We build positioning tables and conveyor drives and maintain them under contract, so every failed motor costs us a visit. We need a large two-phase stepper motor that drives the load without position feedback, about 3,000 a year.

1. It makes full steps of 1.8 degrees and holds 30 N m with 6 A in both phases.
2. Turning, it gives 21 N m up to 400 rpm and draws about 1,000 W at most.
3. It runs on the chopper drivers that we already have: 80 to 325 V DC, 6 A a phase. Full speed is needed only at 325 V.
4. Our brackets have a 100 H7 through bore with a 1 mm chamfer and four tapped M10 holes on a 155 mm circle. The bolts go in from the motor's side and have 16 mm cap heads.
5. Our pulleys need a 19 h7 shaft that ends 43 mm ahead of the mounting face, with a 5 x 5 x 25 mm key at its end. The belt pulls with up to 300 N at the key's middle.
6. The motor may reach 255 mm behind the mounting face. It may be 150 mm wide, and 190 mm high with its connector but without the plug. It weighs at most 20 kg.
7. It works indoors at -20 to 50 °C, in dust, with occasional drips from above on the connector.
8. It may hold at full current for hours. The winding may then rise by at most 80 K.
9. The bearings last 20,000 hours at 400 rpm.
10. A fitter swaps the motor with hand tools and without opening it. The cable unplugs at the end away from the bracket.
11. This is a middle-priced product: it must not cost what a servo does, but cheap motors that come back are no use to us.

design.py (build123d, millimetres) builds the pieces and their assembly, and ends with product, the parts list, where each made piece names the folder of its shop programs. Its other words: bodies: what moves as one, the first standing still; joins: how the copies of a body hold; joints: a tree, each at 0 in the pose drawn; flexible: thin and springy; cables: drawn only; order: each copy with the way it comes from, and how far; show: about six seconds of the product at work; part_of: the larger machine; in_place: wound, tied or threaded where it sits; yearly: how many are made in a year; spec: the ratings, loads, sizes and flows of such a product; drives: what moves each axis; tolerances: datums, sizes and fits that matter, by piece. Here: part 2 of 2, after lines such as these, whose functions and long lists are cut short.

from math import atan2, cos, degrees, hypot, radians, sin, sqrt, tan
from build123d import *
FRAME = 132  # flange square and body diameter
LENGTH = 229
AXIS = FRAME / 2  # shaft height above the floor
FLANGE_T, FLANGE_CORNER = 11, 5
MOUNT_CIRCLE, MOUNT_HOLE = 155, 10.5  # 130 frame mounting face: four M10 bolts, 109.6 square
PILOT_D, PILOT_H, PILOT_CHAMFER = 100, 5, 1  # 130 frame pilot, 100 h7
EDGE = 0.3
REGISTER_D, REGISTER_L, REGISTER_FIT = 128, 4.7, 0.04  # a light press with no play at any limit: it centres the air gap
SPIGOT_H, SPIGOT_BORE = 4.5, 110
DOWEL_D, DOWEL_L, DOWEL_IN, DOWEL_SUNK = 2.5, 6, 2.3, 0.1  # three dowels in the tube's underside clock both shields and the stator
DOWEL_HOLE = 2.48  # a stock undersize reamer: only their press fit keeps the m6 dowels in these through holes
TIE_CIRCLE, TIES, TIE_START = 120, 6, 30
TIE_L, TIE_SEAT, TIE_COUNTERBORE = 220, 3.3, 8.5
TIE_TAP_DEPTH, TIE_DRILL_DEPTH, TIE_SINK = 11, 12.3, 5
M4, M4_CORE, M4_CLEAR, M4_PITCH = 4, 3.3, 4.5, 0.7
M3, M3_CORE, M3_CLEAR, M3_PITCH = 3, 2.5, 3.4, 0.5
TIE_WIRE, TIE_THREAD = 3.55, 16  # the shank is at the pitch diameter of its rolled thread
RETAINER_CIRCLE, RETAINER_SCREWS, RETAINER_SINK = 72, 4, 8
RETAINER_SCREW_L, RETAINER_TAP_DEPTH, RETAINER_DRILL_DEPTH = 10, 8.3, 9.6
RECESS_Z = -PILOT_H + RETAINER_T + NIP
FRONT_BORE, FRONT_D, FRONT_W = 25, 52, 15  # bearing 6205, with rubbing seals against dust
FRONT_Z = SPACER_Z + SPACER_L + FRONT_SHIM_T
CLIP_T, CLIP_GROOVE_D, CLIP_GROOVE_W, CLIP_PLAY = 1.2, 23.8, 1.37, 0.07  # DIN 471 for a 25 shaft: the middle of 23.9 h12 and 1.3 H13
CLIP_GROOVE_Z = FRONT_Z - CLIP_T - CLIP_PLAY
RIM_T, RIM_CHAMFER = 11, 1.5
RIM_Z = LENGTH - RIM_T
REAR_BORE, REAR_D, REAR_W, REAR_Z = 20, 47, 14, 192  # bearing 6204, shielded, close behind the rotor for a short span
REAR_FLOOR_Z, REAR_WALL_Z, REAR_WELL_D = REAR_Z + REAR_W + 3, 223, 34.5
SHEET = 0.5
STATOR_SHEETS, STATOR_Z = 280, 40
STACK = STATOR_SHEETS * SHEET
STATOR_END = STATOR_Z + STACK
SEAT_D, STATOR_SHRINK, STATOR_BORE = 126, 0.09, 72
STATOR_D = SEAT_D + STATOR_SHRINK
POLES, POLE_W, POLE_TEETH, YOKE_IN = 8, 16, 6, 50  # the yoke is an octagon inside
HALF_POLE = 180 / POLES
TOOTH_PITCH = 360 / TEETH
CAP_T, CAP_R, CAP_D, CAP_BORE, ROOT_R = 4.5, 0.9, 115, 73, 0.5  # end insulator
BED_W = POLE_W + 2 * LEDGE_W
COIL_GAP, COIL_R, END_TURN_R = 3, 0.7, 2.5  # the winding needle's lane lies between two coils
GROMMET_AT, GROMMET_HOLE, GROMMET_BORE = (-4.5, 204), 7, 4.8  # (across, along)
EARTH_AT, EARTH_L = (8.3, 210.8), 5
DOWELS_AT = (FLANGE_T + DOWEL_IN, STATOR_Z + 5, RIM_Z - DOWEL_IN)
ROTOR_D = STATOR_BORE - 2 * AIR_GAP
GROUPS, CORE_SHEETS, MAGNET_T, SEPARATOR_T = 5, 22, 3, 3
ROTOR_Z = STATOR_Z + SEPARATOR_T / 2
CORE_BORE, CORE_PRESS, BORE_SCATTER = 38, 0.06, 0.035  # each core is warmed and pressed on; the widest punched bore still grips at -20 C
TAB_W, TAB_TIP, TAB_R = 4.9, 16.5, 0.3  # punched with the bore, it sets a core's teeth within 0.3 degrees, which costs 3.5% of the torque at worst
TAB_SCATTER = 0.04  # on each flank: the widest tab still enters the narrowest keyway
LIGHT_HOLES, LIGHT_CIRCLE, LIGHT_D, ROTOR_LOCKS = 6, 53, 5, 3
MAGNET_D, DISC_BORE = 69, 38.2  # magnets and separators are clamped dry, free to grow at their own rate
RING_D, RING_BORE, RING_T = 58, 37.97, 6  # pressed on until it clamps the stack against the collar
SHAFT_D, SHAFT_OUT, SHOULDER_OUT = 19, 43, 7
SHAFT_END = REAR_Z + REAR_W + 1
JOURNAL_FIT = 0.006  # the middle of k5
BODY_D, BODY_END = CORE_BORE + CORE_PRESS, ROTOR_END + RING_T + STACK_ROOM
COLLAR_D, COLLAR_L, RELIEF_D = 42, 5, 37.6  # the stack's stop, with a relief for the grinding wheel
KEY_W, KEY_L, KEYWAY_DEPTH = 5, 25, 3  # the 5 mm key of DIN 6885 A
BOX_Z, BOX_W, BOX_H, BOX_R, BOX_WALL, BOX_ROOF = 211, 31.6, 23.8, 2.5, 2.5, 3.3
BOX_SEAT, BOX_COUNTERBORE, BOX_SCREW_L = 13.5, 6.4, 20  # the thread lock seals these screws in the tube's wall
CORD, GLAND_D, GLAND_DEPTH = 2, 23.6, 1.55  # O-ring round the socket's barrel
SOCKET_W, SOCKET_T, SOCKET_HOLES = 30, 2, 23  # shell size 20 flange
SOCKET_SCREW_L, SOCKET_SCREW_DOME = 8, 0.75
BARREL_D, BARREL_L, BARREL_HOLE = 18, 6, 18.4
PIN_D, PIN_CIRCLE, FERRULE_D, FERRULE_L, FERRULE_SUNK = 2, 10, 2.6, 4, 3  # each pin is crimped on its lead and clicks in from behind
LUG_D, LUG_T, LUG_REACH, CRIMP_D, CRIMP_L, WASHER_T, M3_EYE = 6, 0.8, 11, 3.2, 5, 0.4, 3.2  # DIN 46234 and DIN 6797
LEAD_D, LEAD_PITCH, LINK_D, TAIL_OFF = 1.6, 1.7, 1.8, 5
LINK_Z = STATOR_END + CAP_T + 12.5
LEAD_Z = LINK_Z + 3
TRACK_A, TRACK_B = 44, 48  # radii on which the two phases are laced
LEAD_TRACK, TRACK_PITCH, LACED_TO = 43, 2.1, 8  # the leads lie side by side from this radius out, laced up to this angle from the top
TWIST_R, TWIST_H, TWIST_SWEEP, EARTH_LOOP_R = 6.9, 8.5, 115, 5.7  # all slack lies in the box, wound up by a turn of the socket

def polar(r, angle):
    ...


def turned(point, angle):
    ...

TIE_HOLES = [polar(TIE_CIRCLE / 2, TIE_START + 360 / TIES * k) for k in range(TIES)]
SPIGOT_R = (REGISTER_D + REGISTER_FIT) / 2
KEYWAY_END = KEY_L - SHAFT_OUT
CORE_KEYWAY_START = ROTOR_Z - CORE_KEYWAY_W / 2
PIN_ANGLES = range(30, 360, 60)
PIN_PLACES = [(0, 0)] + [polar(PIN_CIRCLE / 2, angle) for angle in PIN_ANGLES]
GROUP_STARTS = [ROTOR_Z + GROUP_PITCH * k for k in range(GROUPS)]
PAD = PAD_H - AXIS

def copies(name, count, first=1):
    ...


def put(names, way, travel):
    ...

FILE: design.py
def spot(r, angle, z):
    """A point inside the motor, at an angle from straight up toward +x."""
    up, across = polar(r, angle)
    return [across, z, AXIS + up]


def round_the_axis(r, angle, z, way, climb=0):
    """A cable's point on a circle about the shaft; it runs clockwise by way and rearward by climb."""
    up, across = polar(way, angle + 90)
    return ["frame", spot(r, angle, z), [across, climb, up]]


def end_turns(r):
    """How far back a coil's end turns reach at a radius."""
    c, s = polar(1, HALF_POLE)
    return STATOR_END + CAP_T + (r * s - COIL_GAP / 2) / c - BED_W / 2


def coil_link(r, angle):
    """A sleeved wire from one coil's rear end turns to the next coil of its phase."""
    laced = [round_the_axis(r, angle + on, LINK_Z, 1) for on in (25, 45, 65)]
    through = [round_the_axis(r, angle + TAIL_OFF, end_turns(r), 1, 0.6), *laced, round_the_axis(r, angle + 90 - TAIL_OFF, end_turns(r), 1, -0.6)]
    return {"d": LINK_D, "finish": "#d8c070 plastic", "through": through}


def in_box(x, z, height, way):
    return ["frame", [x, z, FRAME + height], way]


def in_pin(number):
    """A lead's end in the ferrule of its pin, within the insert."""
    x, y = PIN_PLACES[number - 1]
    return in_box(x, BOX_Z + y, BOX_H - BARREL_L + FERRULE_SUNK, ABOVE)


def upright_bend(foot, foot_h, r, level, sweep):
    """A bend that leaves a foot upright, and sweeps round the box into a level circle."""
    foot_r, foot_angle, way, points = hypot(*foot), degrees(atan2(foot[1], foot[0])), sweep / abs(sweep), []
    for c, s in (polar(1, k) for k in (0, 30, 60, 90)):
        radius, angle = r + (foot_r - r) * c * c, foot_angle + sweep * (1 - c)
        (across, back), ahead = polar(radius, angle), turned((2 * (r - foot_r) * c * s, radius * radians(sweep) * s), angle)
        points.append(in_box(across, BOX_Z + back, foot_h + (level - foot_h) * s, [way * part for part in (*ahead, (level - foot_h) * c)]))
    return points


def lead(colour, start, track, corner, number):
    """A phase lead: laced to the end turns, straight up through its quarter of the grommet, and round the box to a pin."""
    r = LEAD_TRACK + TRACK_PITCH * track
    x, z = (at + way * LEAD_PITCH / 2 for at, way in zip(GROMMET_AT, corner))
    laced = [round_the_axis(r, angle, LEAD_Z, -1) for angle in reversed(range(LACED_TO, start - 18, 20))]
    circle, level = TWIST_R - corner[1] * LEAD_PITCH / 2, TWIST_H - corner[0] * LEAD_PITCH / 2
    first, last = degrees(atan2(z - BOX_Z, x)) + TWIST_SWEEP, PIN_ANGLES[number - 2] - TWIST_SWEEP
    steps = round((last - first) / 30)
    twist = [in_box(across, BOX_Z + back, level, [-back, across, 0]) for across, back in (polar(circle, first + (last - first) * k / steps) for k in range(1, steps))]
    through = [round_the_axis(r, start, end_turns(r), -1, 1), *laced, in_box(x, z, -6, ABOVE), *upright_bend((x, z - BOX_Z), PAD, circle, level, TWIST_SWEEP), *twist,
               *reversed(upright_bend(PIN_PLACES[number - 1], BOX_H - BARREL_L, circle, level, -TWIST_SWEEP)), in_pin(number)]
    return {"d": LEAD_D, "finish": f"{colour} plastic", "through": through}


def earth_lead():
    """From the lug, by a slack turn round the phase leads, up to the middle pin."""
    x, z, low = EARTH_AT[0] - LUG_REACH, EARTH_AT[1], PAD + WASHER_T + LUG_T / 4 + CRIMP_D / 2
    loop = [in_box(x + across, z - EARTH_LOOP_R + back, low + k / 8, [-back, across, 0]) for k, (across, back) in enumerate(polar(EARTH_LOOP_R, a) for a in range(90, 316, 45))]
    rise = [in_box(2.9, BOX_Z - 5, 2.8, [-0.1, 1, 0.4]), in_box(1.3, BOX_Z - 1.2, 7, [-0.4, 0.5, 1]), in_box(0, BOX_Z, 13, ABOVE)]
    return {"d": LEAD_D, "finish": "green-yellow plastic", "through": [*loop, *rise, in_pin(1)]}


FRONT, REAR, ABOVE, BELOW = [0, -1, 0], [0, 1, 0], [0, 0, 1], [0, 0, -1]
stator_pack = [*copies("Stator lamination", STATOR_SHEETS - 1), "Stator end lamination-1"]
rotor_packs = [[*copies("Rotor lamination", CORE_SHEETS - 1, 1 + k * (CORE_SHEETS - 1)), f"Rotor end lamination-{k + 1}"] for k in range(2 * GROUPS)]
rotor_sheets = [sheet for pack in rotor_packs for sheet in pack]
liners, wedges, coils = copies("Slot liner", POLES), copies("Slot wedge", POLES), copies("Stator coil", POLES)
pins, dowels = copies("Socket pin", len(PIN_PLACES)), copies("Dowel", len(DOWELS_AT))


def stacked(name, pack, way):
    """A pack as it leaves the die, where each blank is pressed on the one before."""
    return {"group": name, "steps": [{"put": [pack[0]]}, *[put(sheet, way, 1) for sheet in pack[1:]]]}


rotor_cores = [f"{pole} core {g + 1}" for g in range(GROUPS) for pole in ("north", "south")]
rotor_stack = []
for g, z in enumerate(GROUP_STARTS):
    group = [f"Separator-{g}"] * bool(g) + [f"@north core {g + 1}", f"Rotor magnet-{g + 1}", f"@south core {g + 1}"]
    rotor_stack += [put(piece, REAR, SHAFT_END - z + 5) for piece in group]

SOCKET = "flanged circular socket, shell size 20, M23x1, 7 crimp pins that click in from the rear, earth pin bonded to the shell, 500 V 10 A"
FRONT_BEARING = "ball bearing 6205-2RS C4, fluororubber seals, grease for 150 C"  # C4, as the stainless shaft grows more than the rings
REAR_BEARING = "ball bearing 6204-2Z C4, grease for 150 C"
BLACK_SCREW = "blackened steel"
SHEET_STEEL = {"material": "electrical steel M400-50A", "finish": "steel"}
K5 = [round(limit - JOURNAL_FIT, 3) for limit in (0.002, 0.011)]
STATOR_LIMITS = {"general": "ISO 2768-mK", "datums": [[YOKE_IN + 2, 0, 0], [STATOR_D / 2, 0, SHEET / 2]],  # held on the pack
                 "features": [{"at": [STATOR_D / 2, 0, SHEET / 2], "size": "js5"}, {"at": [*polar(STATOR_BORE / 2, TOOTH_PITCH / 2), SHEET / 2], "size": "H6", "position": 0.01}]}
ROTOR_LIMITS = {"general": "ISO 2768-mK", "datums": [[LIGHT_CIRCLE / 2, 0, 0], [-CORE_BORE / 2, 0, SHEET / 2]],  # bore and tab are held on the core, the rim on the finished rotor
                "features": [{"at": [-CORE_BORE / 2, 0, SHEET / 2], "size": [-BORE_SCATTER, BORE_SCATTER]}, {"at": [*polar(ROTOR_D / 2, -TOOTH_PITCH / 4), SHEET / 2], "size": "h6", "position": 0.01},
                             *[{"at": [TAB_TIP + 1, side * TAB_W / 2, SHEET / 2], "place": TAB_SCATTER} for side in (-1, 1)]]}

product = {
    "name": "Hybrid stepper motor, 130 mm frame, 30 N m",
    "yearly": 3000,
    "pieces": {
        "Front shield": {"folder": "front_shield", "material": "cast iron", "finish": "blackened steel"},
        "Housing tube": {"folder": "housing_tube", "material": "mild steel S235", "finish": "#504e50 paint"},
        "Rear shield": {"folder": "rear_shield", "material": "cast iron", "finish": "#585654 paint",
                        "threads": [{"male": False, "d": M4, "pitch": M4_PITCH, "from": [*hole, RIM_Z - SPIGOT_H], "to": [*hole, RIM_Z - SPIGOT_H + TIE_TAP_DEPTH]} for hole in TIE_HOLES]},
        "Bearing retainer": {"folder": "bearing_retainer", "material": "steel DC01", "finish": "zinc steel"},
        "Bearing spacer": {"folder": "bearing_spacer", "material": "mild steel S235", "finish": "blackened steel"},
        "Stator lamination": {"folder": "stator_lamination", **SHEET_STEEL},
        "Stator end lamination": {"folder": "stator_end_lamination", **SHEET_STEEL},
        "End insulator": {"folder": "end_insulator", "material": "PA6-GF30 V0", "finish": "#ece6d2 plastic"},
        "Slot liner": {"folder": "slot_liner", "material": "PET", "finish": "white plastic", "flexible": True},  # PET film stands for class F polyester laminate (DMD)
        "Slot wedge": {"folder": "slot_wedge", "material": "PET", "finish": "#d9c89a plastic"},
        "Shaft": {"folder": "shaft", "material": "stainless steel 303", "finish": "stainless steel"},
        "Rotor lamination": {"folder": "rotor_lamination", **SHEET_STEEL},
        "Rotor end lamination": {"folder": "rotor_end_lamination", **SHEET_STEEL},
        "Separator": {"folder": "separator", "material": "aluminium 5052-H32", "finish": "aluminium"},
        "Rotor end ring": {"folder": "rotor_end_ring", "material": "aluminium 6061-T6", "finish": "aluminium"},
        "Connector box": {"folder": "connector_box", "material": "aluminium A380", "finish": "black paint"},
        "Box gasket": {"folder": "box_gasket", "material": "silicone", "finish": "black rubber"},
        "Rating label": {"folder": "rating_label", "material": "PET", "finish": "#c8cacc plastic"},
        "Stator coil": {"bought": "enamelled copper winding wire 1.06 mm, class F, 30 turns", "material": "copper", "finish": "copper", "grams": 85},  # only the wire is bought: it is wound on the pole
        "Rotor magnet": {"bought": f"NdFeB N42SH ring magnet {MAGNET_D} x {DISC_BORE} x {MAGNET_T}, epoxy coated, axial field", "material": "NdFeB", "finish": "dark grey paint", "grams": 58},
        "Front bearing outer ring": {"bought": FRONT_BEARING, "material": "bearing steel 100Cr6", "finish": "steel", "grams": 90},
        "Front bearing inner ring": {"bought": FRONT_BEARING, "material": "bearing steel 100Cr6", "finish": "steel", "grams": 40},
        "Rear bearing outer ring": {"bought": REAR_BEARING, "material": "bearing steel 100Cr6", "finish": "steel", "grams": 77},
        "Rear bearing inner ring": {"bought": REAR_BEARING, "material": "bearing steel 100Cr6", "finish": "steel", "grams": 30},
        "Tie screw, thread lock": {"bought": f"motor through-screw M4x{TIE_L}, class 8.8, pan head with H2 cross recess as ISO 7045", "material": "steel", "finish": BLACK_SCREW, "grams": 18,
                                   "threads": [{"male": True, "d": M4, "pitch": M4_PITCH, "from": [0, 0, TIE_THREAD - TIE_L], "to": [0, 0, -TIE_L]}]},
        "Dowel": {"bought": f"ISO2338 {DOWEL_D}x{DOWEL_L}"},
        "Circlip": {"bought": "circlip DIN 471 25 x 1.2", "material": "spring steel", "finish": "blackened steel", "grams": 2, "flexible": True},
        "Wave spring": {"bought": "bearing preload wave spring washer 46 x 37 x 0.6, 4 free, 175 N at 2.5", "material": "spring steel", "finish": "blackened steel", "grams": 2.8, "flexible": True},
        "Front shim": {"bought": "shim ring DIN 988 42 x 52 x 0.2", "material": "spring steel", "finish": "steel", "grams": 1.1},
        "Rear shim": {"bought": "shim ring DIN 988 37 x 47 x 0.5", "material": "spring steel", "finish": "steel", "grams": 2.5},
        "Key": {"bought": "parallel key DIN 6885 A 5 x 5 x 25", "material": "steel C45", "finish": "#9a8a58 paint", "grams": 4.6},
        "Retainer screw, thread lock": {"bought": f"countersunk cross-head screw DIN 965 M4x{RETAINER_SCREW_L}", "material": "steel", "finish": "zinc steel", "grams": 1.1,
                                        "threads": [{"male": True, "d": M4, "pitch": M4_PITCH, "from": [0, 0, -2], "to": [0, 0, -RETAINER_SCREW_L]}]},
        "Box screw, thread lock": {"bought": f"ISO7045 M3x{BOX_SCREW_L}", "finish": BLACK_SCREW},
        "Socket screw, thread lock": {"bought": f"raised countersunk cross-head screw DIN 966 M3x{SOCKET_SCREW_L}", "material": "steel", "finish": BLACK_SCREW, "grams": 0.5,
                                      "threads": [{"male": True, "d": M3, "pitch": M3_PITCH, "from": [0, 0, -SOCKET_T], "to": [0, 0, -SOCKET_SCREW_L]}]},
        "Earth screw": {"bought": f"ISO7045 M3x{EARTH_L}"},
        "Earth washer": {"bought": "toothed lock washer DIN 6797 A 3.2", "material": "spring steel", "finish": "zinc steel", "grams": 0.05},
        "Earth lug": {"bought": "ring terminal DIN 46234 3-1, for M3 and 1 mm2", "material": "copper", "finish": "tin", "grams": 0.6},
        "Grommet": {"bought": f"silicone grommet, {GROMMET_HOLE} mm hole, {GROMMET_BORE} mm bore", "material": "silicone", "finish": "black rubber", "grams": 0.4},
        "Socket O-ring": {"bought": f"ORING {BARREL_D}x{CORD}", "material": "silicone"},
        "Socket shell": {"bought": SOCKET, "material": "zinc", "finish": "black paint", "grams": 24},
        "Socket pin": {"bought": SOCKET, "material": "brass", "finish": "silver", "grams": 0.5},
        "Hot surface sign": {"bought": "hot-surface warning sign ISO 7010 W017, self-adhesive polyester for 150 C", "material": "PET", "finish": "#f2c200 plastic", "grams": 0.1},
    },
    "bodies": {
        "frame": ["Front shield-1"],
        "rotor": ["Shaft-1", "Key-1", "Circlip-1", "Front bearing inner ring-1", "Rear bearing inner ring-1", "Rotor end ring-1",
                  *rotor_sheets, *copies("Rotor magnet", GROUPS), *copies("Separator", GROUPS - 1)],
    },
    "joins": [
        # A pack comes from the die as one part, each sheet's pegs tight in the next; listed here is what holds the pack.
        *[[sheet, "Housing tube-1", "press"] for sheet in stator_pack[:-2]],  # shrunk into the heated tube; the last two lie over the seat's relief
        *[[piece, "Housing tube-1", "press"] for piece in ("Front shield-1", "Rear shield-1", *dowels)],
        ["End insulator-1", stator_pack[0], "glue"], ["End insulator-2", stator_pack[-1], "glue"],  # impregnating varnish
        *[[liner, stator_pack[0], "glue"] for liner in liners],  # the varnish bonds a liner to every sheet
        *[[wedge, liner, "glue"] for wedge, liner in zip(wedges, liners)],
        *[[coil, cap, "tie"] for coil in coils for cap in copies("End insulator", 2)],  # wound round both
        *[[sheet, "Shaft-1", "press"] for sheet in rotor_sheets[3:]],  # the first three lie over the collar's relief
        *[[piece, "Shaft-1", "press"] for piece in ("Rotor end ring-1", "Front bearing inner ring-1", "Rear bearing inner ring-1")],
        ["Key-1", "Shaft-1", "press"],  # tight between the keyway's two flanks, not all round
        ["Circlip-1", "Shaft-1", "snap"],
        ["Rating label-1", "Rear shield-1", "glue"],
        ["Hot surface sign-1", "Rear shield-1", "glue"],
    ],
    "joints": [{"name": "shaft", "type": "hinge", "on": "frame", "moves": "rotor", "at": [0, FRONT_Z + FRONT_W / 2, AXIS], "axis": FRONT}],
    # peak is the holding torque, both phases at 6 A; rated is what it gives turning, with 6 A sine currents, and at 325 V up to its top speed
    "drives": [{"joint": "shaft", "by": ["Stator coil-1", "Rotor magnet-3"], "rated": 21, "peak": 30, "speed": 2400, "brake": False}],
    # Supply: an outside two-phase chopper driver, 80 to 325 V DC, 6 A a phase, with its own fuse; the machine's stop circuit cuts its supply.
    # Each phase has 0.83 ohm and about 15 mH, and its four coils are wound left and right in turn.
    # Phase A: pin 4, black lead, coils 5, 7, 1 and 3 in series, green lead, pin 5.
    # Phase B: pin 7, red lead, coils 2, 8, 6 and 4 in series, blue lead, pin 6.
    # Earth: pin 1 and the socket's shell, green-yellow lead, the lug on the tube. Pins 2 and 3 are free.
    # Leads are 1 mm2 thin-wall ETFE for 600 V and 150 C, links have class F sleeves, pins bear 10 A. There is no brake, encoder or board.
    "cables": [
        lead("black", 180 - TAIL_OFF, 0, (-1, 1), 4),
        lead("green", 90 + TAIL_OFF, 1, (-1, -1), 5),
        lead("blue", 135 - TAIL_OFF, 2, (1, 1), 6),
        lead("red", 45 + TAIL_OFF, 3, (1, -1), 7),
        *[coil_link(TRACK_A, angle) for angle in (180, 270, 0)],
        *[coil_link(TRACK_B, angle) for angle in (135, 225, 315)],
        earth_lead(),
    ],
    # Between these steps the stator's pack is ground, varnished and honed, the rotor ground and balanced, the pins crimped on and the closed motor magnetised
    "order": [
        stacked("stator pack", stator_pack, REAR),
        *[stacked(*core) for core in zip(rotor_cores, rotor_packs, [REAR, FRONT] * GROUPS)],
        {"group": "stator", "steps": [
            {"put": ["@stator pack"]},
            put("End insulator-1", FRONT, 10), put(liners, REAR, STACK + 20), put("End insulator-2", REAR, 10),
            *[{"put": [coil], "in_place": "wound"} for coil in coils],
            put(wedges, REAR, STACK + 20)]},
        {"group": "rotor", "steps": [
            {"put": ["Shaft-1"]},
            *rotor_stack,
            put("Rotor end ring-1", REAR, 35),
            put(["Rear bearing inner ring-1", "Rear bearing outer ring-1"], REAR, 20),
            put("Front shield-1", FRONT, 70),
            put(["Front bearing inner ring-1", "Front bearing outer ring-1"], FRONT, 65),
            put("Circlip-1", FRONT, 50), put("Front shim-1", FRONT, 50), put("Bearing spacer-1", FRONT, 50), put("Bearing retainer-1", FRONT, 50),
            put(copies("Retainer screw, thread lock", RETAINER_SCREWS), FRONT, 15)]},
        {"group": "rear end", "steps": [{"put": ["Rear shield-1"]}, put("Wave spring-1", FRONT, 25), put("Rear shim-1", FRONT, 25)]},
        {"put": ["Housing tube-1"]},
        put(dowels, BELOW, 10),
        put("@stator", FRONT, 200),
        put("Grommet-1", ABOVE, 10),
        put("@rotor", FRONT, 220),
        put("@rear end", REAR, 35),
        put(copies("Tie screw, thread lock", TIES), FRONT, TIE_L + 10),
        put("Earth washer-1", ABOVE, 10), put("Earth lug-1", ABOVE, 10), put("Earth screw-1", ABOVE, 15),
        put("Box gasket-1", ABOVE, 15), put("Connector box-1", ABOVE, 20), put(copies("Box screw, thread lock", 2), ABOVE, 35),
        put("Socket O-ring-1", ABOVE, 10), put(["Socket shell-1", *pins], ABOVE, 20), put(copies("Socket screw, thread lock", 4), ABOVE, 25),
        put("Key-1", ABOVE, 10), put("Rating label-1", REAR, 5), put("Hot surface sign-1", REAR, 5),
    ],
    "show": [{"move": {"shaft": 90}, "seconds": 1}, {"move": {"shaft": 180}, "seconds": 1}, {"move": {"shaft": 900}, "seconds": 2.5, "steady": True}, {"move": {"shaft": 0}, "seconds": 2}],
    "part_of": "machine axis",
    # With every limit and the bearings' play at their worst the rotor stands 0.07 off the bore's centre. The magnets' side pull, up to 20 kN a mm, makes that 0.10,
    # and a hot rotor and the belt take 0.01 more of the 0.125 gap. The wave spring stays within 0.4 of its height.
    "tolerances": {
        "Front shield": {"general": "ISO 2768-mK", "datums": [[SPIGOT_R + 1, 0, FLANGE_T], [SPIGOT_R, 0, FLANGE_T + 1]],
                         "features": [{"at": [SPIGOT_R, 0, FLANGE_T + 1], "size": "js6"}, {"at": [PILOT_D / 2, 0, -2], "size": "h7", "position": 0.05},
                                      {"at": [FRONT_D / 2, 0, FRONT_Z + FRONT_W / 2], "size": "H6", "position": 0.015, "ra": 1.6},
                                      {"at": [FRONT_D / 2 - 2, 0, FRONT_Z + FRONT_W], "place": 0.05}, {"at": [FRONT_D / 2 + 3, 0, RECESS_Z], "place": 0.05}]},
        "Rear shield": {"general": "ISO 2768-mK", "datums": [[SPIGOT_R + 1, 0, RIM_Z], [SPIGOT_R, 0, RIM_Z - 1]],
                        "features": [{"at": [SPIGOT_R, 0, RIM_Z - 1], "size": "js6"}, {"at": [REAR_D / 2, 0, REAR_Z + REAR_W / 2], "size": "H6", "position": 0.015, "ra": 1.6},
                                     {"at": [REAR_D / 2 - 2, 0, REAR_FLOOR_Z], "place": 0.05}, {"at": [AXIS, 0, RIM_Z + RIM_T / 2], "size": "h9"}]},
        "Housing tube": {"general": "ISO 2768-mK", "datums": [[AXIS - 1, 0, FLANGE_T], [REGISTER_D / 2, 0, FLANGE_T + 2]],
                         "features": [{"at": [REGISTER_D / 2, 0, FLANGE_T + 2], "size": "H6"}, {"at": [SEAT_D / 2, 0, STATOR_Z + STACK / 2], "size": "H6", "position": 0.015},
                                      {"at": [0, REGISTER_D / 2, RIM_Z - 2], "size": "H6", "position": 0.02},
                                      {"at": [1 - AXIS, 0, RIM_Z], "place": 0.1}, {"at": [-AXIS, 0, BOX_Z], "size": "h9"},
                                      *[{"at": [1 - AXIS, 0, z], "d": DOWEL_HOLE, "size": "H7", "position": 0.1} for z in DOWELS_AT]]},
        "Shaft": {"general": "ISO 2768-mK", "datums": [[-FRONT_BORE / 2 - 1, 0, FRONT_Z + FRONT_W], [-FRONT_BORE / 2, 0, FRONT_Z + FRONT_W / 2]],
                  "features": [{"at": [-SHAFT_D / 2, 0, -SHAFT_OUT / 2], "size": "h7", "position": 0.02, "ra": 0.8},
                               {"at": [-FRONT_BORE / 2, 0, FRONT_Z + FRONT_W / 2], "size": K5, "ra": 0.4},
                               {"at": [-REAR_BORE / 2, 0, REAR_Z + REAR_W / 2], "size": K5, "position": 0.012, "ra": 0.4},
                               {"at": [-BODY_D / 2, 0, STATOR_Z + STACK / 2], "size": "js5", "position": 0.01, "ra": 0.8},
                               {"at": [-REAR_BORE / 2 - 1, 0, REAR_Z], "place": 0.1}, {"at": [1 - COLLAR_D / 2, 0, ROTOR_Z], "place": 0.1},
                               {"at": [SHAFT_D / 2 - 1, 0, KEYWAY_END], "size": "js9"},  # the keyway's width, from 4.958 to 4.988: P9
                               {"at": [COLLAR_D / 2 - 2, 0, CORE_KEYWAY_START], "size": "H8"},  # the width of the cores' keyway
                               {"at": [-CLIP_GROOVE_D / 2, 0, FRONT_Z - CLIP_T / 2], "size": [-0.1, 0.1]},
                               *[{"at": [-CLIP_GROOVE_D / 2 - EDGE, 0, z], "place": 0.03} for z in (CLIP_GROOVE_Z, CLIP_GROOVE_Z + CLIP_GROOVE_W)]]},
        "Stator lamination": STATOR_LIMITS, "Stator end lamination": STATOR_LIMITS,
        "Rotor lamination": ROTOR_LIMITS, "Rotor end lamination": ROTOR_LIMITS,
        "Rotor end ring": {"general": "ISO 2768-mK", "features": [{"at": [RING_BORE / 2, 0, RING_T / 2], "size": "H7"}]},
        "Separator": {"general": "ISO 2768-mK", "features": [{"at": [DISC_BORE / 2, 0, SEPARATOR_T / 2], "size": "H11"}]},
    },
    "spec": {
        "grams": 18000, "size": [FRAME, LENGTH + SHAFT_OUT, None], "volts": 325, "celsius": [-20, 50],
        "rpm": 400, "watts": 1000,
        "mates": [["Front shield-1", f"PCD {MOUNT_CIRCLE}"]],
        "loads": [{"joint": "shaft", "newton_metres": 30}, {"on": "Shaft-1", "newtons": 300, "way": [0, 0, -1], "at": [0, KEY_L / 2 - SHAFT_OUT, AXIS]}],
    },
}
